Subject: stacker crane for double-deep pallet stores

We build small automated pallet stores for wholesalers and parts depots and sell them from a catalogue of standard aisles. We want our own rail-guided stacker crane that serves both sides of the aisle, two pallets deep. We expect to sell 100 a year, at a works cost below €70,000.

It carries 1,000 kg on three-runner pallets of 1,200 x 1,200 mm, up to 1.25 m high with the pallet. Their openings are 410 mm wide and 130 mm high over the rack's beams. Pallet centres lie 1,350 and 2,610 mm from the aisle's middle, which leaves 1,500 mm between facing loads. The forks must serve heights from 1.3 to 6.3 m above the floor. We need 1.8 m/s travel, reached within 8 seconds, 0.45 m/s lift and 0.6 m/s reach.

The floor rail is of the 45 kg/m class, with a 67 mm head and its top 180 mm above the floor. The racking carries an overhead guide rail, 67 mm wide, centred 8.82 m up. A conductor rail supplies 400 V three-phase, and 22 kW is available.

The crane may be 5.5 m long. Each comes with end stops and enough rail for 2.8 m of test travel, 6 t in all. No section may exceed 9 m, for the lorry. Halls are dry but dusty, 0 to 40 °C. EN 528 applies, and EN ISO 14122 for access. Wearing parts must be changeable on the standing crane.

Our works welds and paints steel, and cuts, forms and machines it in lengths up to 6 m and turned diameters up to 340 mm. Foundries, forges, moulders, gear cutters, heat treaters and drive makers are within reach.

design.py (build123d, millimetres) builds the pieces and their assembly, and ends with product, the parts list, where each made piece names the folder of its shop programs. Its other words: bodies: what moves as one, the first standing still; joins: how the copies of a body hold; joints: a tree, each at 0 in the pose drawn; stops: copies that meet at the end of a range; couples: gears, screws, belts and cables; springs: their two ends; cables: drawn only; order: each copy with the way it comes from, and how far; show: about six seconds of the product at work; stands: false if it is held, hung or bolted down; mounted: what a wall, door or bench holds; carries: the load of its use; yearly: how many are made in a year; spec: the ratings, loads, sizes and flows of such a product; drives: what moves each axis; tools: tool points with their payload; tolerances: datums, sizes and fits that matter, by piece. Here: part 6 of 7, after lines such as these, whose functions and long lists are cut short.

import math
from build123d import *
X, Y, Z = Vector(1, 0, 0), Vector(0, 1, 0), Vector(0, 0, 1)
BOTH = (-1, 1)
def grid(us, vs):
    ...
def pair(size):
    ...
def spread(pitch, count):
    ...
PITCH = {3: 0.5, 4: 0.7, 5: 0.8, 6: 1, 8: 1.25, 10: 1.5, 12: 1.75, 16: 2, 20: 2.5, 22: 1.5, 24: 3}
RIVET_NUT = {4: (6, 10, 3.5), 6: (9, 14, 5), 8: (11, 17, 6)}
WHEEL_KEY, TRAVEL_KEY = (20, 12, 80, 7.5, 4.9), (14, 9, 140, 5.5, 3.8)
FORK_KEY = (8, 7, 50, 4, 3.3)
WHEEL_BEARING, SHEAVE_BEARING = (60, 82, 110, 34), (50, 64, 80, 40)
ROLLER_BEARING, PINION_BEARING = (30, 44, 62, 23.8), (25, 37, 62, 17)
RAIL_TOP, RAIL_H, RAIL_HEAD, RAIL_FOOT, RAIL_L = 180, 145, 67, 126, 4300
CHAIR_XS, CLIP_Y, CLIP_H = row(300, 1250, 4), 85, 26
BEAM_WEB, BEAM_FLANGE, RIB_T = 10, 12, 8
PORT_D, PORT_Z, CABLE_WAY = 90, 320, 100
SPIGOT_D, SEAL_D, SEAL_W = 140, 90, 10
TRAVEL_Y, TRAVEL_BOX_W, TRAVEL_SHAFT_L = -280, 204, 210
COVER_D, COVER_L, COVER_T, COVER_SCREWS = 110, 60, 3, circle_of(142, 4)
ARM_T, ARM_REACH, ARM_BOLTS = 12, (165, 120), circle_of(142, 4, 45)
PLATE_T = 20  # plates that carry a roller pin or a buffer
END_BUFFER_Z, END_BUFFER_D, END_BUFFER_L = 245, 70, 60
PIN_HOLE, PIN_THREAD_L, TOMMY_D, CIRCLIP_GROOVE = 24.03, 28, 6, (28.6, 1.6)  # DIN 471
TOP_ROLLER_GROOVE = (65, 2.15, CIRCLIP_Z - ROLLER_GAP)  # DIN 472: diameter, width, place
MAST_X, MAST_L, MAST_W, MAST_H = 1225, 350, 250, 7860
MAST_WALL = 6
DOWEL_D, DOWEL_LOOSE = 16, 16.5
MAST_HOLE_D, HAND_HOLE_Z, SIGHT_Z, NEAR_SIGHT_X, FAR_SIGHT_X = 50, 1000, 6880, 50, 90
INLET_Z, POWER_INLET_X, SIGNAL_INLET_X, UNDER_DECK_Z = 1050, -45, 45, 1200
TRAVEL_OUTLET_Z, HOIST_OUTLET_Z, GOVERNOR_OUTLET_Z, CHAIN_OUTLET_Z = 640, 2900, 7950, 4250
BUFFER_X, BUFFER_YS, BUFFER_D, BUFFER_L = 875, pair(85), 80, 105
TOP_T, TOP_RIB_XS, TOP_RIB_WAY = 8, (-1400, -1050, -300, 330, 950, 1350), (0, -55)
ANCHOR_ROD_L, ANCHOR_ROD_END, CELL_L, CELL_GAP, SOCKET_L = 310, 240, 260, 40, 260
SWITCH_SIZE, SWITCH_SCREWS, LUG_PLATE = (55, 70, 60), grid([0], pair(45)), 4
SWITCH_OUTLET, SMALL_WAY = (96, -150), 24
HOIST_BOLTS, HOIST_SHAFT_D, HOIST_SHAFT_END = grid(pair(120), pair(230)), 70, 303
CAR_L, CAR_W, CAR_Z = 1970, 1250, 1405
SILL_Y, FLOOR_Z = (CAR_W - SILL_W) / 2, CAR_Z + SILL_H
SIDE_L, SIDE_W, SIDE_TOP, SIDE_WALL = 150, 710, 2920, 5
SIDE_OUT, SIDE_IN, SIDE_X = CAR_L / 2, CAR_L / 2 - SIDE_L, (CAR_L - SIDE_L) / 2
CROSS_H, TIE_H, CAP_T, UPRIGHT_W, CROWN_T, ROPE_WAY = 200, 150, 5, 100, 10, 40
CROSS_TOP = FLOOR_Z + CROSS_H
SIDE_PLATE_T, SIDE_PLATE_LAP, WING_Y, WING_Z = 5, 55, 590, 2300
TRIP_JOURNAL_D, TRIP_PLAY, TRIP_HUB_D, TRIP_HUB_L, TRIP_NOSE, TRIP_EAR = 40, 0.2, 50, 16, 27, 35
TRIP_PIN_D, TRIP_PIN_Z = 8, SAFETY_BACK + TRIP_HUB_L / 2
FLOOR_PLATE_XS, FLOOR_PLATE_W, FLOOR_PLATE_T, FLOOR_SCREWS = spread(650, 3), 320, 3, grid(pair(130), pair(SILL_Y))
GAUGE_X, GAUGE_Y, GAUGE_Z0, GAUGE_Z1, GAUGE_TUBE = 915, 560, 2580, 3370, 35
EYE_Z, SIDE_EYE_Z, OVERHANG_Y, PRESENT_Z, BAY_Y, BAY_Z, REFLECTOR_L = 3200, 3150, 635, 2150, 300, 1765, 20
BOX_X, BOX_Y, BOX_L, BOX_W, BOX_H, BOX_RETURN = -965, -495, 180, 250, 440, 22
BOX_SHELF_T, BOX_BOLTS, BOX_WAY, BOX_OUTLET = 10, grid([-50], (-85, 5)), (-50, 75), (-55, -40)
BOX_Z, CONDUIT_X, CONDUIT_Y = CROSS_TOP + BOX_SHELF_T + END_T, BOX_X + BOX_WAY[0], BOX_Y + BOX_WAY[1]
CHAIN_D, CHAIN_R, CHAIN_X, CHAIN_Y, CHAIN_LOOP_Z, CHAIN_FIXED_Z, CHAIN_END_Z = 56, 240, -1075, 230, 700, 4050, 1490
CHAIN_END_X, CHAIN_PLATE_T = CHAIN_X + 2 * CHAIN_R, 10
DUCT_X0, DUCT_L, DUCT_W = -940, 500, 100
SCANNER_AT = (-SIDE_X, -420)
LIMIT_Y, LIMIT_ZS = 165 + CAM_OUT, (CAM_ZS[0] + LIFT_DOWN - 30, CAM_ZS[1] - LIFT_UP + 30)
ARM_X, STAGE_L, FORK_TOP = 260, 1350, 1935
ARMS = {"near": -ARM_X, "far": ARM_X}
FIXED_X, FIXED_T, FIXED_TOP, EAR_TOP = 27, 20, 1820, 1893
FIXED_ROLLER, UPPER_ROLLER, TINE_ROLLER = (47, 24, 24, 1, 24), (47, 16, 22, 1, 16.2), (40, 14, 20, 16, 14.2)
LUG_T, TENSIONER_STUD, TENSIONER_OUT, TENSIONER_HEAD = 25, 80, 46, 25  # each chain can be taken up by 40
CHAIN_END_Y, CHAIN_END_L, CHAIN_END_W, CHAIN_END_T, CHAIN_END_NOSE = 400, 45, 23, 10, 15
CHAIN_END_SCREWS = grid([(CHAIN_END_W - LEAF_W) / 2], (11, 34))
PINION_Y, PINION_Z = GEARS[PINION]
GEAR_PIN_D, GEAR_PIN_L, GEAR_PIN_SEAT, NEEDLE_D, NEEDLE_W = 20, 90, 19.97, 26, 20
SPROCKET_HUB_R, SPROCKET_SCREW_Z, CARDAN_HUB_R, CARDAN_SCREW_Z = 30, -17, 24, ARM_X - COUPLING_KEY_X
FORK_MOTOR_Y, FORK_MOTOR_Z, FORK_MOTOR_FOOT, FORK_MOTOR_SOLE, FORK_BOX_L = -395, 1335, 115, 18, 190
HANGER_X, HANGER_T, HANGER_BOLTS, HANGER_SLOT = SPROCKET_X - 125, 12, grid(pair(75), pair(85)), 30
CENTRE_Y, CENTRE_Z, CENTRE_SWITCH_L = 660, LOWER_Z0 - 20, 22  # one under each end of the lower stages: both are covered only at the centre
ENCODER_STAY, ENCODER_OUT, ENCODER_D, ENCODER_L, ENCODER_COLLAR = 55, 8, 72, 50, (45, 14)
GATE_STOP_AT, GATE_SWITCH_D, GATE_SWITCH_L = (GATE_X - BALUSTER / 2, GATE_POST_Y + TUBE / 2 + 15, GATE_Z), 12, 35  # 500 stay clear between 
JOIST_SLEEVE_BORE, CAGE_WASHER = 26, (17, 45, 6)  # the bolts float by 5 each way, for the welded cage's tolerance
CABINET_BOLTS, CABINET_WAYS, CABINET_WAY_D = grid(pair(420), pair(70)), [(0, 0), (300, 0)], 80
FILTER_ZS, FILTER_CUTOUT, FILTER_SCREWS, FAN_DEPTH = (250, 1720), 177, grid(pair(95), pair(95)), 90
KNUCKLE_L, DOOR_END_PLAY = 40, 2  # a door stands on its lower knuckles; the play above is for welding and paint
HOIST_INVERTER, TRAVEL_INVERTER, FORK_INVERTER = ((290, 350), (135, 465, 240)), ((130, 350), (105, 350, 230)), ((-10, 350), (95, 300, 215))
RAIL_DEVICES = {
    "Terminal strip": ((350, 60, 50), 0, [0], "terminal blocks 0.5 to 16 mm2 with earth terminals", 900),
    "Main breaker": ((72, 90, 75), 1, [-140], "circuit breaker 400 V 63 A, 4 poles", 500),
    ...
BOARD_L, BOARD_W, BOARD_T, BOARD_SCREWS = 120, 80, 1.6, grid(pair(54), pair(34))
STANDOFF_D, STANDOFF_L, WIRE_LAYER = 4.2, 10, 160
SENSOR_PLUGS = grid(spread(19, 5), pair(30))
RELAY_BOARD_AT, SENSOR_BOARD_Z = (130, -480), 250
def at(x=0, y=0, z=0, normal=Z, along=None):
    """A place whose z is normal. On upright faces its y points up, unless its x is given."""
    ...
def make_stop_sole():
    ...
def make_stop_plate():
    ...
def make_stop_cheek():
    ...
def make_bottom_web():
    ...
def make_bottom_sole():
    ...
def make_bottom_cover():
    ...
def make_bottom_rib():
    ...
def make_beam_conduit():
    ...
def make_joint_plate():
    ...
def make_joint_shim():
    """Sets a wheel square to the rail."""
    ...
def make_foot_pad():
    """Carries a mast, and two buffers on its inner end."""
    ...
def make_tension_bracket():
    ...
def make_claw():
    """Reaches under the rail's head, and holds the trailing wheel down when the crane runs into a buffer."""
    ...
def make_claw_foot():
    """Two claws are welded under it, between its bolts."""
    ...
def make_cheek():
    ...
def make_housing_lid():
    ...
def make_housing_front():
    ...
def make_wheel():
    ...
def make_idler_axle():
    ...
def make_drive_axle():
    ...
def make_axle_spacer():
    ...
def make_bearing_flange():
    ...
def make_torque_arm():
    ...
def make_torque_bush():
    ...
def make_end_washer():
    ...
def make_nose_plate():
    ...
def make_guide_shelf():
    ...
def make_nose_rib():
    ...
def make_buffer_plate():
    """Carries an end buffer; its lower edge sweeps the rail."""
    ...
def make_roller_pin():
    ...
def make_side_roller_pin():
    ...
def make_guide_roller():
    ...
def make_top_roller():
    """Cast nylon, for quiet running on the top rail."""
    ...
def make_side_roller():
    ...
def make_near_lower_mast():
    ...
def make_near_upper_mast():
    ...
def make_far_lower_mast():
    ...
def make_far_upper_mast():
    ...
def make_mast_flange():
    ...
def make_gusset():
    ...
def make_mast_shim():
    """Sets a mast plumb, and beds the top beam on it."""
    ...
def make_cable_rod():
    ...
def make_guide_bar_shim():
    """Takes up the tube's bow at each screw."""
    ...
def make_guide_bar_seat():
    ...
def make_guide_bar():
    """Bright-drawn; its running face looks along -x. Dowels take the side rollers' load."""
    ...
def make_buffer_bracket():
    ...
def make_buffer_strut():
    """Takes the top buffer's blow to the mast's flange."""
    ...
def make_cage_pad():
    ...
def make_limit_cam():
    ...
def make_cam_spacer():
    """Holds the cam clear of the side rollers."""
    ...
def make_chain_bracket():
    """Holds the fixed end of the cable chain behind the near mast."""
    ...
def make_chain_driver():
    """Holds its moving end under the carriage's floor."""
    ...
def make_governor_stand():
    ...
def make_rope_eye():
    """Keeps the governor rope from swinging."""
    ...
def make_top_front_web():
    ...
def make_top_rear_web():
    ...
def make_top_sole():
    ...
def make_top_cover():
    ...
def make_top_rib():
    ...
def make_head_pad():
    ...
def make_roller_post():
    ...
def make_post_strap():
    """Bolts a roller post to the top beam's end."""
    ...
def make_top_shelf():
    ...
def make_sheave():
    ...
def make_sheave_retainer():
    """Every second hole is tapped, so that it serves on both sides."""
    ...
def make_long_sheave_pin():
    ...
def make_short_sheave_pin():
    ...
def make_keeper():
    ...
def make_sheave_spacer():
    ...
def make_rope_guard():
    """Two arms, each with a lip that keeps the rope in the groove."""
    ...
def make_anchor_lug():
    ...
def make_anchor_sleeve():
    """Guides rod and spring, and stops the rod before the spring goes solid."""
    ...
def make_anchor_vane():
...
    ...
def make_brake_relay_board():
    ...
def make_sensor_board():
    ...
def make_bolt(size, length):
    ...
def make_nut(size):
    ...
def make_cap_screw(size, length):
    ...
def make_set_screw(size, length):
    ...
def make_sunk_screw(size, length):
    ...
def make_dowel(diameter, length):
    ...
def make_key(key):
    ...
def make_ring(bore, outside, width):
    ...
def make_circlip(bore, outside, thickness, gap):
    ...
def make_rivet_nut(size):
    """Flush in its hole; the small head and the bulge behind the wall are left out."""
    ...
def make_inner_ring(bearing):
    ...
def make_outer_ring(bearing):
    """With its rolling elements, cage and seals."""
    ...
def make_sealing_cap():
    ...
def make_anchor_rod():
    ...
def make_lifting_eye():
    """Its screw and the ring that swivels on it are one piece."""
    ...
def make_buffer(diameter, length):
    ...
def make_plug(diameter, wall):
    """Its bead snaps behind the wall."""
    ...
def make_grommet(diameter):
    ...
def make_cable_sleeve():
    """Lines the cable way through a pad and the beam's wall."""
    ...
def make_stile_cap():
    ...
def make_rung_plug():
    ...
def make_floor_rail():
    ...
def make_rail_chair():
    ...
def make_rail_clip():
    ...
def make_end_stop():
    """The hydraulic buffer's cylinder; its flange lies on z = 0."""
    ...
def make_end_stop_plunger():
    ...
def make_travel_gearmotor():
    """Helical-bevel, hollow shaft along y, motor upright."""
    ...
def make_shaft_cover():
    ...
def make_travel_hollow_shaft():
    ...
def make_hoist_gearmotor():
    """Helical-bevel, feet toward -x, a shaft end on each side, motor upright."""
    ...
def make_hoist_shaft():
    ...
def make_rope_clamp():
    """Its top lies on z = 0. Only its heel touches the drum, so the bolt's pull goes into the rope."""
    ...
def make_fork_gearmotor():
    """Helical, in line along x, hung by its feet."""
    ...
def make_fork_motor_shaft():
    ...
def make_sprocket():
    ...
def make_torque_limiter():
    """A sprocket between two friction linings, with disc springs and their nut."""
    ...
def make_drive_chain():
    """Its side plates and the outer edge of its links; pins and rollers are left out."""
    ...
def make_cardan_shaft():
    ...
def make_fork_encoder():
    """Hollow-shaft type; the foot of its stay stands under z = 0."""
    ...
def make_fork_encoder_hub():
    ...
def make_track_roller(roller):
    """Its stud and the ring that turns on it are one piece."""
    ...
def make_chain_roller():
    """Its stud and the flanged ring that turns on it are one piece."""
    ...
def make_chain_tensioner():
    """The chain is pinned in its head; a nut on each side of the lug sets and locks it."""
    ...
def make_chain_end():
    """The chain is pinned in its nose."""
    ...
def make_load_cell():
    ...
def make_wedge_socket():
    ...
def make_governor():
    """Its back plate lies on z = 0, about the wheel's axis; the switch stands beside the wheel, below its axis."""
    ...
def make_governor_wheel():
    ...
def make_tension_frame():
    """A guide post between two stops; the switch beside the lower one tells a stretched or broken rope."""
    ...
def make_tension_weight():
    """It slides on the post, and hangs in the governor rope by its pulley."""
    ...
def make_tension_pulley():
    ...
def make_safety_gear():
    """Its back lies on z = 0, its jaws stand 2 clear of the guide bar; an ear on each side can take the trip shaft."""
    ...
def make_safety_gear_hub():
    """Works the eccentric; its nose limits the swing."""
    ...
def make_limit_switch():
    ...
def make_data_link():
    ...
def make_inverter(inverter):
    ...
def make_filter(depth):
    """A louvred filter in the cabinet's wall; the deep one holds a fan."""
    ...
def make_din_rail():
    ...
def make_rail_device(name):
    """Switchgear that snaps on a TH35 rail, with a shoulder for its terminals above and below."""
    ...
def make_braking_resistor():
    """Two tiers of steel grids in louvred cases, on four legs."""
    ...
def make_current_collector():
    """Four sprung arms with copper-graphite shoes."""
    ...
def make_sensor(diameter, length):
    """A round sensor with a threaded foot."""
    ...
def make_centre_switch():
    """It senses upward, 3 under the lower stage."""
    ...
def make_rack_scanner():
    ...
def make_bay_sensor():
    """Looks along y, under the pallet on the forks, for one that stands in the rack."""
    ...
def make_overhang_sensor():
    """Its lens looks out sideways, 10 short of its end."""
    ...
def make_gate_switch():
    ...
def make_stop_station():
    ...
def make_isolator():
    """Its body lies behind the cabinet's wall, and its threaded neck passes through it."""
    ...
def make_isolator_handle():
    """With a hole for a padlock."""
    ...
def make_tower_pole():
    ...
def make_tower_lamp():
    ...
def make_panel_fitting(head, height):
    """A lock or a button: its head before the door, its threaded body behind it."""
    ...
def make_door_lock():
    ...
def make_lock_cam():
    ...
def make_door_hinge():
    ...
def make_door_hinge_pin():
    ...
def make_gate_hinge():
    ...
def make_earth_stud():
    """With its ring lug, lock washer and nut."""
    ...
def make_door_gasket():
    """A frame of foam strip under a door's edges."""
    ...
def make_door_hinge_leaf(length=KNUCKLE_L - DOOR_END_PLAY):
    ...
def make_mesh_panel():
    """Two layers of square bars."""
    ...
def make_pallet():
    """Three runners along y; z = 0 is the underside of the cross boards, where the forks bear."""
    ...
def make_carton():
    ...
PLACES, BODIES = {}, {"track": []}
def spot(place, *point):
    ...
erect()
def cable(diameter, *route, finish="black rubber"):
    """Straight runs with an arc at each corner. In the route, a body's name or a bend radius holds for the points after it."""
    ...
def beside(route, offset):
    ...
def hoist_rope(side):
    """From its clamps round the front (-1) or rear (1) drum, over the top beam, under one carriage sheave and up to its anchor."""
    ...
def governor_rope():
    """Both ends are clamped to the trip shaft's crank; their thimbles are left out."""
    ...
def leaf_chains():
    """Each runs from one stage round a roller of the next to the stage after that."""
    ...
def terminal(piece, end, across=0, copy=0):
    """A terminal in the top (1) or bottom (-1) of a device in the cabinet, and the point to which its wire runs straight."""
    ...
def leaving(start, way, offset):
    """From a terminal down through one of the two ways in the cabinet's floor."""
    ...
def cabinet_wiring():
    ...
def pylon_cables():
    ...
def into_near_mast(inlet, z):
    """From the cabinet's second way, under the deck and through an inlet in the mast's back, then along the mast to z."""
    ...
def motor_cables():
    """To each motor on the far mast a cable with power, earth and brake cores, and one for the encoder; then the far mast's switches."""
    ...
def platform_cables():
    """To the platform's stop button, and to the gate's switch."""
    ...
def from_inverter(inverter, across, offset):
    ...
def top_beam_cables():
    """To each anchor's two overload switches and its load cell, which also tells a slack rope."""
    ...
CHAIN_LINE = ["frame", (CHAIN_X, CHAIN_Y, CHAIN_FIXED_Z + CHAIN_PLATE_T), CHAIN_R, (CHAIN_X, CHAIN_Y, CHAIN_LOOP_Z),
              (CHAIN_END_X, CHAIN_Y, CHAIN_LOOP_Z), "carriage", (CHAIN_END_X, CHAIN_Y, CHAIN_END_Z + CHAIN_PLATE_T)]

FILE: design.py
def carriage_cables():
    """The cable chain carries the fork motor's cable, the encoder's, one for each final limit switch and one to the board on which the other sensors hang."""
    def through_chain(offset):
        mast = beside([*into_near_mast(SIGNAL_INLET_X, CHAIN_OUTLET_Z), (-MAST_X, CHAIN_Y, CHAIN_OUTLET_Z), (CHAIN_X, CHAIN_Y, CHAIN_OUTLET_Z)], offset)
        over, below = FLOOR_Z - 40, CAR_Z - 10
        across = [(CHAIN_END_X, CHAIN_Y, over), (CHAIN_END_X, 90, over), (-SIDE_IN, -220, below), (CONDUIT_X, -300, below), (CONDUIT_X, CONDUIT_Y, below)]
        return [*mast, *beside([*CHAIN_LINE[2:-1], 40, *across], offset)]

    outlet, duct = Vector(BOX_X + BOX_OUTLET[0], BOX_Y + BOX_OUTLET[1]), CAR_Z - DUCT_W / 2
    board = at(BOX_X + BOX_L / 2 - STANDOFF_L - BOARD_T, BOX_Y, BOX_Z + SENSOR_BOARD_Z, -X)
    encoder_x, mouth = -ARM_X - FIXED_X - FIXED_T - ENCODER_OUT - ENCODER_L / 2, DUCT_X0 + DUCT_L + 35
    loop = [(CONDUIT_X, CONDUIT_Y, BOX_Z + 120), outlet + Z * (BOX_Z + 120), outlet + Z * duct, (mouth, outlet.Y, duct)]
    yield cable(CHAIN_D, *CHAIN_LINE, finish="black plastic")
    yield cable(CHAIN_D, "carriage", (CONDUIT_X, CONDUIT_Y, CAR_Z + 30), (CONDUIT_X, CONDUIT_Y, BOX_Z), finish="black plastic")  # the conduit up to the box
    offset = (-12, 0, -20)
    yield cable(11, *from_inverter(FORK_INVERTER, 10, (-12, -26)), *through_chain((-12, 0, 0)), *beside([*loop, (mouth, FORK_MOTOR_Y + 102, duct)], offset),
                (HANGER_X - FORK_BOX_L / 2 - 264, FORK_MOTOR_Y + 102, FORK_MOTOR_Z))
    yield cable(7, *from_inverter(FORK_INVERTER, 35, (0, -28)), *through_chain((0, 0, 0)), *loop, (mouth, PINION_Y, duct), (encoder_x, PINION_Y, FLOOR_Z),
                (encoder_x, PINION_Y, PINION_Z - ENCODER_D / 2))
    yield cable(10, *leaving(terminal("Terminal strip", -1, 80), 1, (12, -26)), *through_chain((12, 0, 0)), (CONDUIT_X + 12, CONDUIT_Y, board.position.Z),
                spot(board, 0, 0, 60), board.position)

    # Both channels of each final limit switch run straight to the safety controller.
    x, y, level = -SIDE_OUT - PLATE_T - 50, -LIMIT_Y - SWITCH_SIZE[0] / 2, CROSS_TOP - 50
    for side, z in zip(BOTH, LIMIT_ZS):
        offset = (6 * side, 13, 13)
        yield cable(5, *leaving(terminal("Safety relay", -1, 20 * side), 1, (24 * side, -14)), *through_chain(offset), *beside([*loop[:2], outlet + Z * level], offset),
                    (x, -480, level), (x, y - 50, level), (x, y - 50, z), (x, y, z))

    low, outside = FLOOR_Z - TIE_H - 15, SIDE_OUT + 8
    inboard = [outlet + Z * (duct + 25), (-SIDE_OUT + 25, outlet.Y, duct + 25), (-SIDE_OUT + 25, -480, low - 30)]
    routes = [[*inboard, (-SIDE_OUT + 25, SCANNER_AT[1], low - 30), (SCANNER_AT[0] - 27.5, SCANNER_AT[1], low - 30)]]
    routes.append([outlet + Z * level, (x, -480, level), (x, y - 20, level), (x, y - 20, PRESENT_Z), (-SIDE_X, y - 20, PRESENT_Z), (-SIDE_X, 0, PRESENT_Z),
                   (SIDE_PLATE_T - SIDE_IN - 14, 0, PRESENT_Z)])
    for arm in ARMS.values():
        x, y, bay = arm + FIXED_X + FIXED_T + 10, math.copysign(500, arm), math.copysign(BAY_Y, arm)
        under = [(-SIDE_OUT + 25, y, low)] if y > 0 else [(-SIDE_IN + 40, y, low)]
        routes.append([*inboard, *under, (x, y, low), (x, y, CENTRE_Z), (x, math.copysign(CENTRE_Y - 9, arm), CENTRE_Z)])
        x = -FLOOR_PLATE_W / 2 - 10
        routes.append([*inboard, *under, (x, y, low), (x, y, FLOOR_Z + 25), (x, bay, FLOOR_Z + 25), (-SWITCH_SIZE[0] / 2, bay, FLOOR_Z + 25)])
    for side in BOTH:
        y = side * (SIDE_W / 2 + 7)
        for eye in ((9 - GAUGE_X, side * GAUGE_Y, EYE_Z), (-GAUGE_X, side * (GAUGE_Y + 9), SIDE_EYE_Z)):
            routes.append([*inboard, (-SIDE_OUT + 25, y, low), (-outside, y, low), (-outside, y, CROSS_TOP + 30), (-GAUGE_X, y, CROSS_TOP + 30),
                           (-GAUGE_X, y, GAUGE_Z0 - 25), (-GAUGE_X, side * GAUGE_Y, GAUGE_Z0 - 25), eye])
    for route, (u, v), offset in zip(routes, SENSOR_PLUGS, grid(spread(7, 4), spread(7, 3))):
        down = outlet + Vector(offset) + Y * 4
        yield cable(4, "carriage", spot(board, u, v, 0), spot(board, u, v, 60), down + Z * (BOX_Z + 170), down + Z * route[0].Z, *route[1:])


CABLES = [*map(hoist_rope, BOTH), governor_rope(), *leaf_chains(), *cabinet_wiring(), *pylon_cables(), *motor_cables(), *platform_cables(), *top_beam_cables(), *carriage_cables()]


def placed(piece, name):
    return [place * piece for place in PLACES[name]]


if __name__ == "__main__":
    assembly = Compound(children=[
        *placed(make_rail_chair(), "Rail chair"),  # Rail chair
        *placed(make_floor_rail(), "Floor rail"),  # Floor rail
        *placed(make_rail_clip(), "Rail clip"),  # Rail clip
        *placed(make_bolt(16, 60), "Bolt M16x60"),  # Bolt M16x60
        *placed(make_stop_sole(), "Stop sole"),  # Stop sole
        *placed(make_stop_plate(), "Stop plate"),  # Stop plate
        *placed(make_stop_cheek(), "Stop cheek"),  # Stop cheek
        *placed(make_end_stop(), "End stop"),  # End stop
        *placed(make_end_stop_plunger(), "End stop plunger"),  # End stop plunger
        *placed(make_bolt(16, 40), "Bolt M16x40"),  # Bolt M16x40
        *placed(make_bottom_sole(), "Bottom sole"),  # Bottom sole
        *placed(make_bottom_rib(), "Bottom rib"),  # Bottom rib
        *placed(make_beam_conduit(), "Beam conduit"),  # Beam conduit
        *placed(make_grommet(MAST_HOLE_D), "Grommet 50"),  # Grommet 50
        *placed(make_bottom_web(), "Bottom web"),  # Bottom web
        *placed(make_bottom_cover(), "Bottom cover"),  # Bottom cover
        *placed(make_joint_plate(), "Joint plate"),  # Joint plate
        *placed(make_foot_pad(), "Foot pad"),  # Foot pad
        *placed(make_tension_bracket(), "Tension bracket"),  # Tension bracket
        *placed(make_dowel(16, 40), "Dowel 16x40"),  # Dowel 16x40
        *placed(make_cable_sleeve(), "Cable sleeve"),  # Cable sleeve
        *placed(make_buffer(BUFFER_D, BUFFER_L), "Lift buffer"),  # Lift buffer
        *placed(make_plug(PORT_D, BEAM_WEB), "Port plug"),  # Port plug
        *placed(make_cheek(), "Cheek"),  # Cheek
        *placed(make_housing_front(), "Housing front"),  # Housing front
        *placed(make_housing_lid(), "Housing lid"),  # Housing lid
        *placed(make_gusset(), "Gusset"),  # Gusset
        *placed(make_drive_axle(), "Drive axle"),  # Drive axle
        *placed(make_key(WHEEL_KEY), "Key 20x12x80"),  # Key 20x12x80
        *placed(make_wheel(), "Wheel"),  # Wheel
        *placed(make_axle_spacer(), "Axle spacer"),  # Axle spacer
        *placed(make_bearing_flange(), "Bearing flange"),  # Bearing flange
        *placed(make_inner_ring(WHEEL_BEARING), "Wheel bearing inner ring"),  # Wheel bearing inner ring
        *placed(make_outer_ring(WHEEL_BEARING), "Wheel bearing outer ring"),  # Wheel bearing outer ring
        *placed(make_ring(55, SEAL_D, SEAL_W), "Lip seal"),  # Lip seal
        *placed(make_cap_screw(10, 30), "Cap screw M10x30"),  # Cap screw M10x30
        *placed(make_sealing_cap(), "Sealing cap"),  # Sealing cap
        *placed(make_guide_shelf(), "Guide shelf"),  # Guide shelf
        *placed(make_nose_plate(), "Nose plate"),  # Nose plate
        *placed(make_nose_rib(), "Nose rib"),  # Nose rib
        *placed(make_buffer_plate(), "Buffer plate"),  # Buffer plate
        *placed(make_buffer(END_BUFFER_D, END_BUFFER_L), "End buffer"),  # End buffer
        *placed(make_roller_pin(), "Roller pin"),  # Roller pin
        *placed(make_guide_roller(), "Guide roller"),  # Guide roller
        *placed(make_inner_ring(ROLLER_BEARING), "Roller bearing inner ring"),  # Roller bearing inner ring
        *placed(make_outer_ring(ROLLER_BEARING), "Roller bearing outer ring"),  # Roller bearing outer ring
        *placed(make_circlip(CIRCLIP_GROOVE[0], 37, 1.5, 3), "Circlip"),  # Circlip
        *placed(make_nut(24), "Nut M24"),  # Nut M24
        *placed(make_bolt(20, 80), "Bolt M20x80"),  # Bolt M20x80
        *placed(make_joint_shim(), "Joint shim"),  # Joint shim
        *placed(make_nut(20), "Nut M20"),  # Nut M20
        *placed(make_idler_axle(), "Idler axle"),  # Idler axle
        *placed(make_travel_gearmotor(), "Travel gearmotor"),  # Travel gearmotor
        *placed(make_travel_hollow_shaft(), "Travel hollow shaft"),  # Travel hollow shaft
        *placed(make_torque_arm(), "Torque arm"),  # Torque arm
        *placed(make_bolt(12, 30), "Bolt M12x30"),  # Bolt M12x30
        *placed(make_key(TRAVEL_KEY), "Key 14x9x140"),  # Key 14x9x140
        *placed(make_torque_bush(), "Torque bush"),  # Torque bush
        *placed(make_bolt(16, 90), "Bolt M16x90"),  # Bolt M16x90
        *placed(make_end_washer(), "End washer"),  # End washer
        *placed(make_bolt(20, 45), "Bolt M20x45"),  # Bolt M20x45
        *placed(make_shaft_cover(), "Shaft cover"),  # Shaft cover
        *placed(make_cap_screw(6, 12), "Cap screw M6x12"),  # Cap screw M6x12
        *placed(make_claw_foot(), "Claw foot"),  # Claw foot
        *placed(make_claw(), "Claw"),  # Claw
        *placed(make_bolt(12, 20), "Bolt M12x20"),  # Bolt M12x20
        *placed(make_sill(), "Sill"),  # Sill
        *placed(make_tie_beam(), "Tie beam"),  # Tie beam
        *placed(make_sill_cap(), "Sill cap"),  # Sill cap
        *placed(make_fork_pad(), "Fork pad"),  # Fork pad
        *placed(make_motor_hanger(), "Motor hanger"),  # Motor hanger
        *placed(make_chain_driver(), "Chain driver"),  # Chain driver
        *placed(make_cable_duct(), "Cable duct"),  # Cable duct
        *placed(make_cross_beam(), "Cross beam"),  # Cross beam
        *placed(make_cross_cap(), "Cross cap"),  # Cross cap
        *placed(make_upright(), "Upright"),  # Upright
        *placed(make_thread_bush(), "Thread bush"),  # Thread bush
        *placed(make_crown_plate(), "Crown plate"),  # Crown plate
        *placed(make_lifting_eye(), "Lifting eye"),  # Lifting eye
        *placed(make_box_shelf(), "Box shelf"),  # Box shelf
        *placed(make_sheave_plate(), "Sheave plate"),  # Sheave plate
        *placed(make_sheave_guard(), "Sheave guard"),  # Sheave guard
        *placed(make_bolt(12, 25), "Bolt M12x25"),  # Bolt M12x25
        *placed(make_carriage_spacer(), "Carriage spacer"),  # Carriage spacer
        *placed(make_sheave(), "Sheave"),  # Sheave
        *placed(make_inner_ring(SHEAVE_BEARING), "Sheave bearing inner ring"),  # Sheave bearing inner ring
        *placed(make_outer_ring(SHEAVE_BEARING), "Sheave bearing outer ring"),  # Sheave bearing outer ring
        *placed(make_sheave_retainer(), "Sheave retainer"),  # Sheave retainer
        *placed(make_cap_screw(6, 55), "Cap screw M6x55"),  # Cap screw M6x55
        *placed(make_carriage_pin(), "Carriage pin"),  # Carriage pin
        *placed(make_side_plate(), "Side plate"),  # Side plate
        *placed(make_sensor(25, REFLECTOR_L), "Reflector"),  # Reflector
        *placed(make_roller_plate(), "Roller plate"),  # Roller plate
        *placed(make_roller_lug(), "Roller lug"),  # Roller lug
        *placed(make_side_roller_pin(), "Side roller pin"),  # Side roller pin
        *placed(make_side_roller(), "Side roller"),  # Side roller
        *placed(make_bolt(12, 35), "Bolt M12x35"),  # Bolt M12x35
        *placed(make_safety_gear(), "Safety gear"),  # Safety gear
        *placed(make_safety_gear_hub(), "Safety gear hub"),  # Safety gear hub
        *placed(make_sensor(18, 20), "Photo sensor"),  # Photo sensor
        *placed(make_switch_bar(), "Switch bar"),  # Switch bar
        *placed(make_cap_screw(6, 20), "Cap screw M6x20"),  # Cap screw M6x20
        *placed(make_limit_switch(), "Limit switch"),  # Limit switch
        *placed(make_trip_shaft(), "Trip shaft"),  # Trip shaft
        *placed(make_circlip(5, TRIP_PIN_D, TRIP_HUB_D, 0.8), "Spring pin"),  # Spring pin
        *placed(make_rack_scanner(), "Rack scanner"),  # Rack scanner
        *placed(make_floor_plate(), "Floor plate"),  # Floor plate

        *placed(make_middle_floor_plate(), "Middle floor plate"),  # Middle floor plate
        *placed(make_rivet_nut(6), "Rivet nut M6"),  # Rivet nut M6
        *placed(make_bay_sensor(), "Bay sensor"),  # Bay sensor
        *placed(make_cap_screw(6, 16), "Cap screw M6x16"),  # Cap screw M6x16
        *placed(make_fixed_stage_plate(), "Fixed stage plate"),  # Fixed stage plate
        *placed(make_fork_foot(), "Fork foot"),  # Fork foot
        *placed(make_fixed_stage_end(), "Fixed stage end"),  # Fixed stage end
        *placed(make_fixed_chain_lug(), "Fixed chain lug"),  # Fixed chain lug
        *placed(make_nut(6), "Nut M6"),  # Nut M6
        *placed(make_chain_tensioner(), "Chain tensioner"),  # Chain tensioner
        *placed(make_fork_gear(), "Fork gear"),  # Fork gear
        *placed(make_ring(GEAR_PIN_D + 0.04, NEEDLE_D, NEEDLE_W), "Needle bush"),  # Needle bush
        *placed(make_dowel(GEAR_PIN_D + 0.01, GEAR_PIN_L), "Hardened pin 20x90"),  # Hardened pin 20x90
        *placed(make_pinion_shaft(), "Pinion shaft"),  # Pinion shaft
        *placed(make_key(FORK_KEY), "Key 8x7x50"),  # Key 8x7x50
        *placed(make_fork_pinion(), "Fork pinion"),  # Fork pinion
        *placed(make_inner_ring(PINION_BEARING), "Pinion bearing inner ring"),  # Pinion bearing inner ring
        *placed(make_outer_ring(PINION_BEARING), "Pinion bearing outer ring"),  # Pinion bearing outer ring
        *placed(make_track_roller(FIXED_ROLLER), "Long track roller"),  # Long track roller
        *placed(make_rack(), "Rack"),  # Rack
        *placed(make_dowel(DOWEL_D + 0.08, 35), "Grooved pin 16x35"),  # Grooved pin 16x35
        *placed(make_chain_roller(), "Chain roller"),  # Chain roller
        *placed(make_lower_stage_web(), "Lower stage web"),  # Lower stage web
        *placed(make_stop_dog(), "Stop dog"),  # Stop dog
        *placed(make_lower_stage_bar(), "Lower stage bar"),  # Lower stage bar
        *placed(make_lower_chain_lug(), "Lower chain lug"),  # Lower chain lug
        *placed(make_cap_screw(8, 20), "Cap screw M8x20"),  # Cap screw M8x20
        *placed(make_upper_stage_web(), "Upper stage web"),  # Upper stage web
        *placed(make_upper_stage_bar(), "Upper stage bar"),  # Upper stage bar
        *placed(make_track_roller(UPPER_ROLLER), "Track roller"),  # Track roller
        *placed(make_track_roller(TINE_ROLLER), "Tine roller"),  # Tine roller
        *placed(make_chain_end(), "Chain end"),  # Chain end
        *placed(make_sunk_screw(6, 16), "Sunk screw M6x16"),  # Sunk screw M6x16
        *placed(make_tine(), "Tine"),  # Tine
        *placed(make_tine_bar(), "Tine bar"),  # Tine bar
        *placed(make_centre_switch(), "Centre switch"),  # Centre switch
        *placed(make_cap_screw(6, 30), "Cap screw M6x30"),  # Cap screw M6x30
        *placed(make_cardan_shaft(), "Cardan shaft"),  # Cardan shaft
        *placed(make_torque_limiter(), "Torque limiter"),  # Torque limiter
        *placed(make_set_screw(6, 16), "Set screw M6x16"),  # Set screw M6x16
        *placed(make_fork_encoder(), "Fork encoder"),  # Fork encoder
        *placed(make_fork_encoder_hub(), "Fork encoder hub"),  # Fork encoder hub
        *placed(make_set_screw(6, 10), "Set screw M6x10"),  # Set screw M6x10
        *placed(make_fork_motor_shaft(), "Fork motor shaft"),  # Fork motor shaft
        *placed(make_fork_gearmotor(), "Fork gearmotor"),  # Fork gearmotor
        *placed(make_sprocket(), "Sprocket"),  # Sprocket
        *placed(make_bolt(12, 45), "Bolt M12x45"),  # Bolt M12x45
        *placed(make_nut(12), "Nut M12"),  # Nut M12
        *placed(make_drive_chain(), "Drive chain"),  # Drive chain
        *placed(make_box_shell(), "Box shell"),  # Box shell
        *placed(make_box_floor(), "Box floor"),  # Box floor
        *placed(make_box_roof(), "Box roof"),  # Box roof
        *placed(make_rivet_nut(4), "Rivet nut M4"),  # Rivet nut M4
        *placed(make_ring(3, STANDOFF_D, STANDOFF_L), "Standoff"),  # Standoff
        *placed(make_sensor_board(), "Sensor board"),  # Sensor board
        *placed(make_cap_screw(3, 6), "Cap screw M3x6"),  # Cap screw M3x6
        *placed(make_cap_screw(8, 12), "Cap screw M8x12"),  # Cap screw M8x12
        *placed(make_box_lid(), "Box lid"),  # Box lid
        *placed(make_cap_screw(4, 12), "Cap screw M4x12"),  # Cap screw M4x12
        *placed(make_gauge_bar(), "Gauge bar"),  # Gauge bar
        *placed(make_gauge_leg(), "Gauge leg"),  # Gauge leg
        *placed(make_gauge_stub(), "Gauge stub"),  # Gauge stub
        *placed(make_gauge_foot(), "Gauge foot"),  # Gauge foot
        *placed(make_overhang_sensor(), "Overhang sensor"),  # Overhang sensor
        *placed(make_cap_screw(5, 16), "Cap screw M5x16"),  # Cap screw M5x16
        *placed(make_far_lower_mast(), "Far lower mast"),  # Far lower mast
        *placed(make_far_upper_mast(), "Far upper mast"),  # Far upper mast
        *placed(make_cable_rod(), "Cable rod"),  # Cable rod
        *placed(make_mast_flange(), "Mast flange"),  # Mast flange
        *placed(make_guide_bar_seat(), "Guide bar seat"),  # Guide bar seat
        *placed(make_buffer_bracket(), "Buffer bracket"),  # Buffer bracket
        *placed(make_buffer_strut(), "Buffer strut"),  # Buffer strut
        *placed(make_hoist_rib(), "Hoist rib"),  # Hoist rib
        *placed(make_hoist_plate(), "Hoist plate"),  # Hoist plate
        *placed(make_governor_stand(), "Governor stand"),  # Governor stand
        *placed(make_rope_eye(), "Rope eye"),  # Rope eye
        *placed(make_plug(MAST_HOLE_D, MAST_WALL), "Mast plug"),  # Mast plug
        *placed(make_grommet(SMALL_WAY), "Grommet 24"),  # Grommet 24
        *placed(make_stop_station(), "Stop station"),  # Stop station
        *placed(make_buffer(BUFFER_D, BUFFER_L), "Top buffer"),  # Top buffer
        *placed(make_guide_bar(), "Guide bar"),  # Guide bar
        *placed(make_sunk_screw(10, 45), "Guide bar screw"),  # Guide bar screw
        *placed(make_guide_bar_shim(), "Guide bar shim"),  # Guide bar shim
        *placed(make_dowel(16, 35), "Dowel 16x35"),  # Dowel 16x35
        *placed(make_bolt(20, 70), "Bolt M20x70"),  # Bolt M20x70
        *placed(make_mast_shim(), "Mast shim"),  # Mast shim
        *placed(make_near_lower_mast(), "Near lower mast"),  # Near lower mast
        *placed(make_near_upper_mast(), "Near upper mast"),  # Near upper mast
        *placed(make_cage_pad(), "Cage pad"),  # Cage pad
        *placed(make_earth_stud(), "Earth stud"),  # Earth stud
        *placed(make_chain_bracket(), "Chain bracket"),  # Chain bracket
        *placed(make_cam_spacer(), "Cam spacer"),  # Cam spacer
        *placed(make_limit_cam(), "Limit cam"),  # Limit cam
        *placed(make_cap_screw(6, 45), "Cap screw M6x45"),  # Cap screw M6x45
        *placed(make_top_sole(), "Top sole"),  # Top sole
        *placed(make_top_rib(), "Top rib"),  # Top rib
        *placed(make_grommet(CABINET_WAY_D), "Grommet 80"),  # Grommet 80
        *placed(make_top_front_web(), "Top front web"),  # Top front web
        *placed(make_top_rear_web(), "Top rear web"),  # Top rear web
        *placed(make_top_cover(), "Top cover"),  # Top cover
        *placed(make_head_pad(), "Head pad"),  # Head pad
        *placed(make_roller_post(), "Roller post"),  # Roller post
        *placed(make_top_shelf(), "Top shelf"),  # Top shelf
        *placed(make_post_strap(), "Post strap"),  # Post strap
        *placed(make_anchor_lug(), "Anchor lug"),  # Anchor lug
        *placed(make_anchor_sleeve(), "Anchor sleeve"),  # Anchor sleeve
        *placed(make_plug(PORT_D, TOP_T), "Hand hole plug"),  # Hand hole plug
        *placed(make_top_roller(), "Top roller"),  # Top roller
        *placed(make_circlip(55, TOP_ROLLER_GROOVE[0], 2, 14), "Roller circlip"),  # Roller circlip
        *placed(make_anchor_rod(), "Anchor rod"),  # Anchor rod
        *placed(make_anchor_spring(), "Anchor spring"),  # Anchor spring
        *placed(make_anchor_vane(), "Anchor vane"),  # Anchor vane
        *placed(make_load_cell(), "Load cell"),  # Load cell
        *placed(make_wedge_socket(), "Wedge socket"),  # Wedge socket
        *placed(make_long_sheave_pin(), "Long sheave pin"),  # Long sheave pin
        *placed(make_keeper(), "Keeper"),  # Keeper
        *placed(make_bolt(8, 16), "Bolt M8x16"),  # Bolt M8x16
        *placed(make_sheave_spacer(), "Sheave spacer"),  # Sheave spacer
        *placed(make_rope_guard(), "Rope guard"),  # Rope guard
        *placed(make_short_sheave_pin(), "Short sheave pin"),  # Short sheave pin
        *placed(make_bolt(20, 55), "Bolt M20x55"),  # Bolt M20x55
        *placed(make_hoist_gearmotor(), "Hoist gearmotor"),  # Hoist gearmotor
        *placed(make_hoist_shaft(), "Hoist shaft"),  # Hoist shaft
        *placed(make_drum_hub(), "Drum hub"),  # Drum hub
        *placed(make_drum_flange(), "Drum flange"),  # Drum flange
        *placed(make_drum_web(), "Drum web"),  # Drum web
        *placed(make_right_drum_shell(), "Right drum shell"),  # Right drum shell
        *placed(make_rope_clamp(), "Rope clamp"),  # Rope clamp
        *placed(make_left_drum_shell(), "Left drum shell"),  # Left drum shell
        *placed(make_governor(), "Governor"),  # Governor
        *placed(make_governor_wheel(), "Governor wheel"),  # Governor wheel
        *placed(make_tension_frame(), "Tension frame"),  # Tension frame
        *placed(make_tension_weight(), "Tension weight"),  # Tension weight
        *placed(make_tension_pulley(), "Tension pulley"),  # Tension pulley
        *placed(make_long_joist(), "Long joist"),  # Long joist
        *placed(make_cage_post(), "Cage post"),  # Cage post
        *placed(make_long_bar(), "Long bar"),  # Long bar
        *placed(make_baluster(), "Baluster"),  # Baluster
        *placed(make_cross_joist(), "Cross joist"),  # Cross joist
        *placed(make_mast_joist(), "Mast joist"),  # Mast joist
        *placed(make_joist_sleeve(), "Joist sleeve"),  # Joist sleeve
        *placed(make_cross_bar(), "Cross bar"),  # Cross bar
        *placed(make_deck(), "Deck"),  # Deck
        *placed(make_mullion(), "Mullion"),  # Mullion
        *placed(make_railing_foot(), "Railing foot"),  # Railing foot
        *placed(make_railing_post(), "Railing post"),  # Railing post
        *placed(make_door_hinge_leaf(KNUCKLE_L), "Gate hinge leaf"),  # Gate hinge leaf
        *placed(make_gate_hinge(), "Gate hinge"),  # Gate hinge
        *placed(make_gate_rail(), "Gate rail"),  # Gate rail
        *placed(make_gate_stile(), "Gate stile"),  # Gate stile
        *placed(make_gate_bar(), "Gate bar"),  # Gate bar
        *placed(make_sensor(25, 25), "Gate knob"),  # Gate knob
        *placed(make_gate_stop(), "Gate stop"),  # Gate stop
        *placed(make_gate_switch(), "Gate switch"),  # Gate switch
        *placed(make_ring(GATE_SWITCH_D, 18, 4), "Switch nut"),  # Switch nut
        *placed(make_railing_gusset(), "Railing gusset"),  # Railing gusset
        *placed(make_side_toe_board(), "Side toe board"),  # Side toe board
        *placed(make_end_toe_board(), "End toe board"),  # End toe board
        *placed(make_half_bar(), "Half bar"),  # Half bar
        *placed(make_grab_handle(), "Grab handle"),  # Grab handle
        *placed(make_ladder_stub(), "Ladder stub"),  # Ladder stub
        *placed(make_side_stile(), "Side stile"),  # Side stile
        *placed(make_square_rung(), "Square rung"),  # Square rung
        *placed(make_step_stile(), "Step stile"),  # Step stile
        *placed(make_pylon(), "Pylon"),  # Pylon
        *placed(make_mesh_panel(), "Mesh panel"),  # Mesh panel
        *placed(make_rivet_nut(8), "Rivet nut M8"),  # Rivet nut M8
        *placed(make_link_plate(), "Link plate"),  # Link plate
        *placed(make_bolt(8, 20), "Bolt M8x20"),  # Bolt M8x20
        *placed(make_current_collector(), "Current collector"),  # Current collector
        *placed(make_data_link(), "Data link"),  # Data link
        *placed(make_tower_pole(), "Tower pole"),  # Tower pole
        *placed(make_tower_lamp(), "Green lamp"),  # Green lamp
        *placed(make_tower_lamp(), "Amber lamp"),  # Amber lamp
        *placed(make_tower_lamp(), "Red lamp"),  # Red lamp
        *placed(make_ring(*CAGE_WASHER), "Cage washer"),  # Cage washer
        *placed(make_bolt(16, 70), "Bolt M16x70"),  # Bolt M16x70
        *placed(make_cabinet_shell(), "Cabinet shell"),  # Cabinet shell
        *placed(make_cabinet_floor(), "Cabinet floor"),  # Cabinet floor
        *placed(make_cabinet_roof(), "Cabinet roof"),  # Cabinet roof
        *placed(make_plate_boss(), "Plate boss"),  # Plate boss
        *placed(make_post_tab(), "Post tab"),  # Post tab
        *placed(make_front_rail(), "Front rail"),  # Front rail
        *placed(make_door_hinge(), "Door hinge"),  # Door hinge
        *placed(make_panel_fitting(40, 14), "Stop button"),  # Stop button
        *placed(make_ring(22, 29, 6), "Panel nut"),  # Panel nut
        *placed(make_isolator(), "Isolator"),  # Isolator
        *placed(make_isolator_handle(), "Isolator handle"),  # Isolator handle
        *placed(make_mounting_plate(), "Mounting plate"),  # Mounting plate
        *placed(make_brake_relay_board(), "Brake relay board"),  # Brake relay board
        *placed(make_inverter(HOIST_INVERTER), "Hoist inverter"),  # Hoist inverter
        *placed(make_inverter(TRAVEL_INVERTER), "Travel inverter"),  # Travel inverter
        *placed(make_inverter(FORK_INVERTER), "Fork inverter"),  # Fork inverter
        *placed(make_din_rail(), "DIN rail"),  # DIN rail
        *placed(make_cap_screw(4, 10), "Cap screw M4x10"),  # Cap screw M4x10
        *placed(make_rail_device("Terminal strip"), "Terminal strip"),  # Terminal strip
        *placed(make_rail_device("Main breaker"), "Main breaker"),  # Main breaker
        *placed(make_rail_device("Contactor"), "Contactor"),  # Contactor
        *placed(make_rail_device("Travel breaker"), "Travel breaker"),  # Travel breaker
        *placed(make_rail_device("Drive breaker"), "Drive breaker"),  # Drive breaker
        *placed(make_rail_device("Fork breaker"), "Fork breaker"),  # Fork breaker
        *placed(make_rail_device("Power supply"), "Power supply"),  # Power supply
        *placed(make_rail_device("PLC"), "PLC"),  # PLC
        *placed(make_rail_device("Safety relay"), "Safety relay"),  # Safety relay
        *placed(make_rail_device("Control breaker"), "Control breaker"),  # Control breaker
        *placed(make_rail_device("Fuse module"), "Fuse module"),  # Fuse module
        *placed(make_filter(FAN_DEPTH), "Filter fan"),  # Filter fan
        *placed(make_filter(25), "Exhaust filter"),  # Exhaust filter
        *placed(make_door_post(), "Door post"),  # Door post
        *placed(make_door_gasket(), "Door gasket"),  # Door gasket
        *placed(make_left_door(), "Left door"),  # Left door
        *placed(make_door_hinge_leaf(), "Door hinge leaf"),  # Door hinge leaf
        *placed(make_door_lock(), "Door lock"),  # Door lock
        *placed(make_lock_cam(), "Lock cam"),  # Lock cam
        *placed(make_door_hinge_pin(), "Door hinge pin"),  # Door hinge pin
        *placed(make_right_door(), "Right door"),  # Right door
        *placed(make_braking_resistor(), "Braking resistor"),  # Braking resistor
        *placed(make_sign_panel(), "Sign panel"),  # Sign panel
        *placed(make_mast_stile(), "Mast stile"),  # Mast stile
        *placed(make_mast_rung(), "Mast rung"),  # Mast rung
        *placed(make_ladder_stay(), "Ladder stay"),  # Ladder stay
        *placed(make_stay_spacer(), "Stay spacer"),  # Stay spacer
        *placed(make_stile_cap(), "Stile cap"),  # Stile cap
        *placed(make_rung_plug(), "Rung plug"),  # Rung plug
        *placed(make_cap_screw(6, 35), "Cap screw M6x35"),  # Cap screw M6x35
        *placed(make_pallet(), "Pallet"),  # Pallet
        *placed(make_carton(), "Carton"),  # Carton
    ])

# ======================================================================== The product
ORANGE, GREY, PALE, BLACK, MOTOR_BLUE = "#e2701f paint", "#aeb0b4 paint", "#dcdcde paint", "#232325 paint", "#66748c paint"
S235, S355, DC01, C45, CRMO, WEAR = "mild steel S235", "structural steel S355", "steel DC01", "steel C45", "alloy steel 42CrMo4", "wear steel 450 HB"


def made(material, finish, names):
    return {name: {"folder": name.lower().replace(" ", "_"), "material": material, "finish": finish} for name in names.split(", ")}


def bought(name, finish, grams=None, **more):
    return {"bought": name, "finish": finish, **({"grams": grams} if grams else {}), **more}


def thread(size, start, end, male=False):
    return {"male": male, "d": size, "pitch": PITCH[size], "from": list(start), "to": list(end)}


def stud(size, length):
    return [thread(size, (0, 0, 0), (0, 0, -length), True)]


def hub_threads(radius, *zs):
    return [thread(6, (-25 / 2, 0, z), (-radius, 0, z)) for z in zs]


def bearing(kind, name, grams):
    return {f"{kind} bearing {ring} ring": bought(name, "steel", round(grams * share)) for ring, share in (("inner", 0.35), ("outer", 0.65))}


STANDARDS = {"Bolt": "ISO4017", "Nut": "ISO4032", "Cap screw": "ISO4762", "Sunk screw": "ISO10642", "Set screw": "ISO4026",
             "Dowel": "ISO2338", "Hardened pin": "hardened and ground dowel pin ISO 8734, 60 HRC,", "Grooved pin": "grooved pin ISO 8740", "Key": "parallel key DIN 6885 A"}
TRAVEL_DRIVE = "helical-bevel gear motor 400 V 5.5 kW, ratio 13, hollow shaft 50, with 24 V spring brake and encoder"
HOIST_DRIVE = "helical-bevel gear motor 400 V 15 kW, ratio 24.5, double shaft 70, with 24 V spring brake 200 Nm and absolute encoder"
FORK_DRIVE = "helical gear motor 400 V 1.1 kW, ratio 35, with 24 V spring brake"
END_STOP = "hydraulic crane buffer 14 kJ, stroke 400, with gas return"
GOVERNOR = "overspeed governor 0.7 m/s for 6 mm rope, with switch"
SAFETY_GEAR = "eccentric safety gear for a 60 mm guide, with return spring"
TENSIONER = "governor rope tension weight with pulley, guide and slack-rope switch"
ENCODER = "multiturn absolute encoder 24 V, hollow shaft 25"
LOCK = "cabinet cam lock with friction spring"
TOWER = "LED signal tower 24 V 5 W on a pole"

PIECES = {
    **made(S355, ORANGE, "Bottom web, Bottom sole, Bottom cover, Bottom rib, Joint plate, Foot pad, Tension bracket, Claw, Claw foot"),
    **made(S355, ORANGE, "Cheek, Housing lid, Housing front, Nose plate, Guide shelf, Nose rib, Buffer plate, Torque arm"),
    **made(S355, ORANGE, "Near lower mast, Near upper mast, Far lower mast, Far upper mast"),
    **made(S355, ORANGE, "Mast flange, Gusset, Guide bar seat, Buffer bracket, Buffer strut, Cage pad, Governor stand, Hoist plate, Hoist rib"),
    **made(S235, ORANGE, "Beam conduit, Cable rod, Post strap, Chain bracket, Chain driver, Sill cap, Cross cap, Box shelf"),
    **made(S355, ORANGE, "Top front web, Top rear web, Top sole, Top cover, Top rib, Head pad, Roller post, Top shelf, Anchor lug, Anchor sleeve"),
    **made(S355, ORANGE, "Sill, Cross beam, Tie beam, Upright, Side plate, Crown plate, Motor hanger, Fork pad, Thread bush"),
    **made(S355, BLACK, "Roller plate, Roller lug, Sheave plate, Right drum shell, Left drum shell, Drum hub, Drum flange, Drum web"),
    **made(S355, BLACK, "Fork foot, Fixed stage end, Lower stage web, Upper stage web, Tine"),
    **made(S355, BLACK, "Fixed chain lug, Lower chain lug, Stop dog, Trip shaft"),
    **made(WEAR, BLACK, "Fixed stage plate, Lower stage bar, Upper stage bar, Tine bar"),
    **made(S235, BLACK, "Sheave retainer, Limit cam, Rope eye, Cable duct, Link plate, Switch bar, Anchor vane, Cam spacer, Sheave guard"),
    **made(C45, "steel", "Guide bar"),
    **made(S355, GREY, "Stop sole, Stop plate, Stop cheek"),
    **made(S235, "zinc steel", "End washer, Keeper, Floor plate, Middle floor plate, Torque bush"),
    **made(CRMO, "steel", "Wheel, Idler axle, Drive axle, Pinion shaft, Rack"),
    **made(CRMO, "blackened steel", "Roller pin, Side roller pin, Guide roller, Side roller, Fork gear, Fork pinion"),
    **made(C45, "blackened steel", "Bearing flange, Axle spacer, Long sheave pin, Short sheave pin, Sheave spacer, Carriage pin, Carriage spacer"),
    **made("PA6", "#262628 plastic", "Sheave, Top roller"),
    **made("spring steel", "blackened steel", "Anchor spring"),
    **made(S235, PALE, "Rope guard, Gauge leg, Gauge bar, Gauge stub, Gauge foot, Mast stile, Mast rung, Ladder stay, Stay spacer"),
    **made(S235, GREY, "Cage post, Long bar, Cross bar, Half bar, Long joist, Cross joist, Mast joist, Joist sleeve, Deck, Mullion, Pylon, Plate boss, Door post, Post tab, Front rail"),
    **made(S235, GREY, "Railing foot, Railing post, Baluster, Gate rail, Gate bar, Gate stile, Gate stop, Railing gusset, Side toe board, End toe board, Side stile, Step stile, Square rung, Ladder stub, Grab handle"),
    **made(DC01, GREY, "Sign panel, Cabinet shell, Cabinet floor, Cabinet roof, Left door, Right door, Box shell, Box floor, Box roof, Box lid"),
    **made("galvanised steel DX51D", "zinc steel", "Mounting plate, Joint shim, Mast shim, Guide bar shim"),
    **made("FR4", "green plastic", "Brake relay board, Sensor board"),
    **{name: bought(f"{STANDARDS[kind]} {size}", "blackened steel") for name in PLACES for kind, _, size in [name.rpartition(" ")] if kind in STANDARDS},
    "Guide bar screw": bought("ISO10642 M10x45", "zinc steel"),
    "Anchor rod": bought(f"ROD M20x{ANCHOR_ROD_L}", "zinc steel"),
    "Standoff": bought(f"STANDOFF M3x{STANDOFF_L}", "zinc steel"),
    **{f"Rivet nut M{size}": bought(f"knurled blind rivet nut M{size}", "zinc steel", material=S235, threads=[thread(size, (0, 0, -plain), (0, 0, -length))])
       for size, (_, length, plain) in RIVET_NUT.items()},
    **{name: bought(f"circlip DIN {size}", "blackened steel", material="spring steel", flexible=True)
       for name, size in (("Circlip", "471 30x1.5"), ("Roller circlip", "472 62x2"))},
    **bearing("Wheel", "sealed spherical roller bearing BS2-2212-2RS C3", 1300),
    **bearing("Sheave", "sealed cylindrical roller bearing SL04 5010", 760),
    **bearing("Roller", "double-row ball bearing 3206 2RS C3", 290),
    **bearing("Pinion", "deep groove ball bearing 6305 2RS C3", 230),
    "Needle bush": bought("sealed drawn-cup needle bearing HK2020 2RS", "steel", 25),
    "Long track roller": bought("needle track roller 47x24 with press-in stud 24x20 and polyethylene side pad", "steel", 390),
    "Track roller": bought("needle track roller 47x16 with press-in stud 22x20 and polyethylene side pad", "steel", 275),
    "Tine roller": bought("needle track roller 40x14 with shouldered press-in stud 20x20 and polyethylene side pad", "steel", 255),
    "Chain roller": bought("flanged leaf chain roller 56x15 on needles, with hardened press-in stud 16x20", "steel", 320),
    "Chain tensioner": bought("leaf chain anchor bolt M6x80, class 10.9", "blackened steel", 40, threads=stud(6, TENSIONER_STUD)),
    "Chain end": bought("leaf chain anchor block for two M6", "blackened steel", 90,
                        threads=[thread(6, (u, v, -CHAIN_END_T / 2), (u, v, CHAIN_END_T / 2)) for u, v in CHAIN_END_SCREWS]),
    "Lip seal": bought("shaft seal 55x90x10", "black rubber", 60, material="rubber NBR"),
    "Sealing cap": bought("sealing cap 90x10", "black rubber", 60, material="rubber NBR"),
    "Port plug": bought("blanking plug 90", "black plastic", 40, material="LDPE"),
    "Hand hole plug": bought("blanking plug 90 for an 8 mm wall", "black plastic", 40, material="LDPE"),
    "Cable sleeve": bought("rubber sleeve 100x3, 40 long", "black rubber", material="rubber EPDM"),
    "Cage washer": bought("heavy washer DIN 6340 17x45x6", "blackened steel", material=C45),
    "Lifting eye": bought("swivel eye bolt M12, grade 8, for 750 kg in any direction", "zinc steel", 170, threads=stud(12, 20)),
    "Mast plug": bought("blanking plug 50", "black plastic", 15, material="LDPE"),
    **{f"Grommet {d}": bought(f"open grommet {d}", "black rubber", material="rubber EPDM") for d in (SMALL_WAY, MAST_HOLE_D, CABINET_WAY_D)},
    "Stile cap": bought("tube insert 60x25", "black plastic", 20, material="LDPE"),
    "Rung plug": bought("tube insert 25", "black plastic", 4, material="LDPE"),
    "Lift buffer": bought("cellular polyurethane buffer 80x105, M12", "#b3261e plastic", 350, threads=stud(12, 18)),
    "Top buffer": bought("rubber buffer 80x105, M12", "black rubber", 600, threads=stud(12, 18)),
    "End buffer": bought("cellular polyurethane buffer 70x60, M12", "#e8dfc4 plastic", 180, threads=stud(12, 18)),
    "Floor rail": bought("crane rail 45 kg/m, 4.3 m", "steel", 194000, material=C45),
    "Rail chair": bought("levelled rail support with insulating pad", "zinc steel", 7400, threads=[thread(16, (0, y, 0), (0, y, RAIL_TOP - RAIL_H)) for y in pair(CLIP_Y)]),
    "Rail clip": bought("forged rail clip for M16", "zinc steel", 650),
    "End stop": bought(END_STOP, BLACK, 24000),
    "End stop plunger": bought(END_STOP, "chrome", 9000),
    "Travel gearmotor": bought(TRAVEL_DRIVE, MOTOR_BLUE, 122000, threads=[thread(12, (u, TRAVEL_BOX_W / 2, v), (u, TRAVEL_BOX_W / 2 - 24, v)) for u, v in ARM_BOLTS]
                               + [thread(6, (u, -TRAVEL_BOX_W / 2, v), (u, 14 - TRAVEL_BOX_W / 2, v)) for u, v in COVER_SCREWS]),
    "Shaft cover": bought("protective cover for a gear unit's hollow shaft 50", MOTOR_BLUE, 350),
    "Travel hollow shaft": bought(TRAVEL_DRIVE, "steel", 3000),
    "Hoist gearmotor": bought(HOIST_DRIVE, MOTOR_BLUE, 290000),
    "Hoist shaft": bought(HOIST_DRIVE, "steel", 22000, threads=[thread(20, (0, 0, side * HOIST_SHAFT_END), (0, 0, side * (HOIST_SHAFT_END - 42))) for side in BOTH]),
    "Fork gearmotor": bought(FORK_DRIVE, BLACK, 31000),
    "Fork motor shaft": bought(FORK_DRIVE, "steel", 450),
    "Sprocket": bought("sprocket 12B-1, 19 teeth, keyed bore 25", "blackened steel", 1600, threads=hub_threads(SPROCKET_HUB_R, SPROCKET_SCREW_Z)),
    "Torque limiter": bought("friction torque limiter 300 Nm with sprocket 12B-1, 19 teeth", "blackened steel", 2100, threads=hub_threads(SPROCKET_HUB_R, SPROCKET_SCREW_Z)),
    "Drive chain": bought("roller chain 12B-1, 80 links", "blackened steel", 1780),
    "Cardan shaft": bought("double cardan shaft, keyed bores 25", BLACK, 3200, threads=hub_threads(CARDAN_HUB_R, *pair(CARDAN_SCREW_Z))),
    "Fork encoder": bought(ENCODER, BLACK, 400),
    "Fork encoder hub": bought(ENCODER, "steel", 230, threads=hub_threads(ENCODER_COLLAR[0] / 2, ENCODER_L + 8)),
    "Rope clamp": bought("forged drum rope clamp for 12 mm rope, M12", "zinc steel", 190),
    "Load cell": bought("tension load cell 20 kN, M20, with built-in amplifier 24 V, 4 to 20 mA", BLACK, 3500, threads=[thread(20, (0, 0, 0), (0, 0, 35)), thread(20, (0, 0, CELL_L), (0, 0, CELL_L - 35))]),
    "Wedge socket": bought("wedge socket EN 13411-7 for 12 mm rope, M20", BLACK, 2200, threads=[thread(20, (0, 0, -20), (0, 0, 30), True)]),
    "Governor": bought(GOVERNOR, BLACK, 6000),
    "Governor wheel": bought(GOVERNOR, BLACK, 5000),
    "Tension frame": bought(TENSIONER, BLACK, 7000),
    "Tension weight": bought(TENSIONER, "#3d4f7d paint", 30000),
    "Tension pulley": bought(TENSIONER, "#c9c040 plastic", 400),
    "Safety gear": bought(SAFETY_GEAR, BLACK, 14000),
    "Safety gear hub": bought(SAFETY_GEAR, "steel", 220),
    "Spring pin": bought("slotted spring pin ISO 8752 8x50", "blackened steel", material="spring steel"),
    "Limit switch": bought("inductive safety switch 24 V, two channels", "black plastic", 250),
    "Centre switch": bought("inductive block switch 24 V, range 6 mm", "black plastic", 30),
    "Photo sensor": bought("retro-reflective photo sensor 24 V", "black plastic", 30, threads=stud(6, 14)),
    "Overhang sensor": bought("side-looking retro-reflective photo sensor 24 V", "light grey plastic", 50, threads=stud(6, 14)),
    "Reflector": bought("all-round prism reflector 25, M6", "light grey plastic", 15, threads=stud(6, 14)),
    "Bay sensor": bought("laser distance sensor 24 V, range 3 m", "black plastic", 500),
    "Gate switch": bought("inductive safety switch M12x1 24 V, two channels", "steel", 30, threads=[{**thread(12, (0, 0, 0), (0, 0, GATE_SWITCH_L), True), "pitch": 1}]),
    "Switch nut": bought("lock nut M12x1", "steel", 4, threads=[{**thread(12, (0, 0, 0), (0, 0, 4)), "pitch": 1}]),
    "Stop station": bought("emergency stop button in a case, two break contacts", "red plastic", 220),
    "Isolator": bought("load-break switch 400 V 63 A, 4 poles, for a 22 mm hole", "light grey plastic", 350, threads=[thread(22, (0, 0, 0), (0, 0, 10), True)]),
    "Isolator handle": bought("padlockable rotary handle, M22x1.5", "red plastic", 60, threads=[thread(22, (0, 0, 0), (0, 0, 11))]),
    "Door gasket": bought("self-adhesive EPDM foam strip 12x6", "black rubber", 50, material="foam"),
    "Rack scanner": bought("laser rack position sensor 24 V", "black plastic", 700),
    "Data link": bought("optical data link with laser rangefinder 24 V", "#3f7fb5 plastic", 1200),
    "Current collector": bought("current collector 4 poles 400 V 100 A", "black plastic", 1400),
    "Hoist inverter": bought("inverter 400 V 18.5 kW 38 A with heat sink, fan and safe torque off", "dark grey plastic", 11000),
    "Travel inverter": bought("inverter 400 V 7.5 kW 16 A with heat sink, fan and safe torque off", "dark grey plastic", 6000),
    "Fork inverter": bought("inverter 400 V 1.5 kW 4 A with heat sink, fan and safe torque off", "dark grey plastic", 3000),
    "Braking resistor": bought("steel grid braking resistors 10 kW and 4 kW at 40% duty, with thermal switch", "#38383a paint", 19000),
    "Filter fan": bought("filter fan 24 V 12 W, 120 m3/h", "light grey plastic", 1100),
    "Exhaust filter": bought("exhaust vent with filter mat", "light grey plastic", 300),
    "DIN rail": bought("mounting rail TH35x7.5, 400", "zinc steel", 130),
    **{name: bought(rating, "light grey plastic", grams) for name, (_, _, _, rating, grams) in RAIL_DEVICES.items()},
    "Stop button": bought("emergency stop button 22 mm, two break contacts", "red plastic", 70, threads=stud(22, 30)),
    "Panel nut": bought("ring nut M22x1.5", "zinc steel", 10, threads=[thread(22, (0, 0, 0), (0, 0, 6))]),
    "Door lock": bought(LOCK, "black plastic", 45, threads=stud(22, 30)),
    "Lock cam": bought(LOCK, "zinc steel", 25),
    "Door hinge": bought("weld-on cabinet hinge 100, frame half", GREY, material=S235),
    "Door hinge leaf": bought("weld-on cabinet hinge 100, door half", GREY, material=S235),
    "Door hinge pin": bought("knurled hinge pin 6x100", "zinc steel", 23),
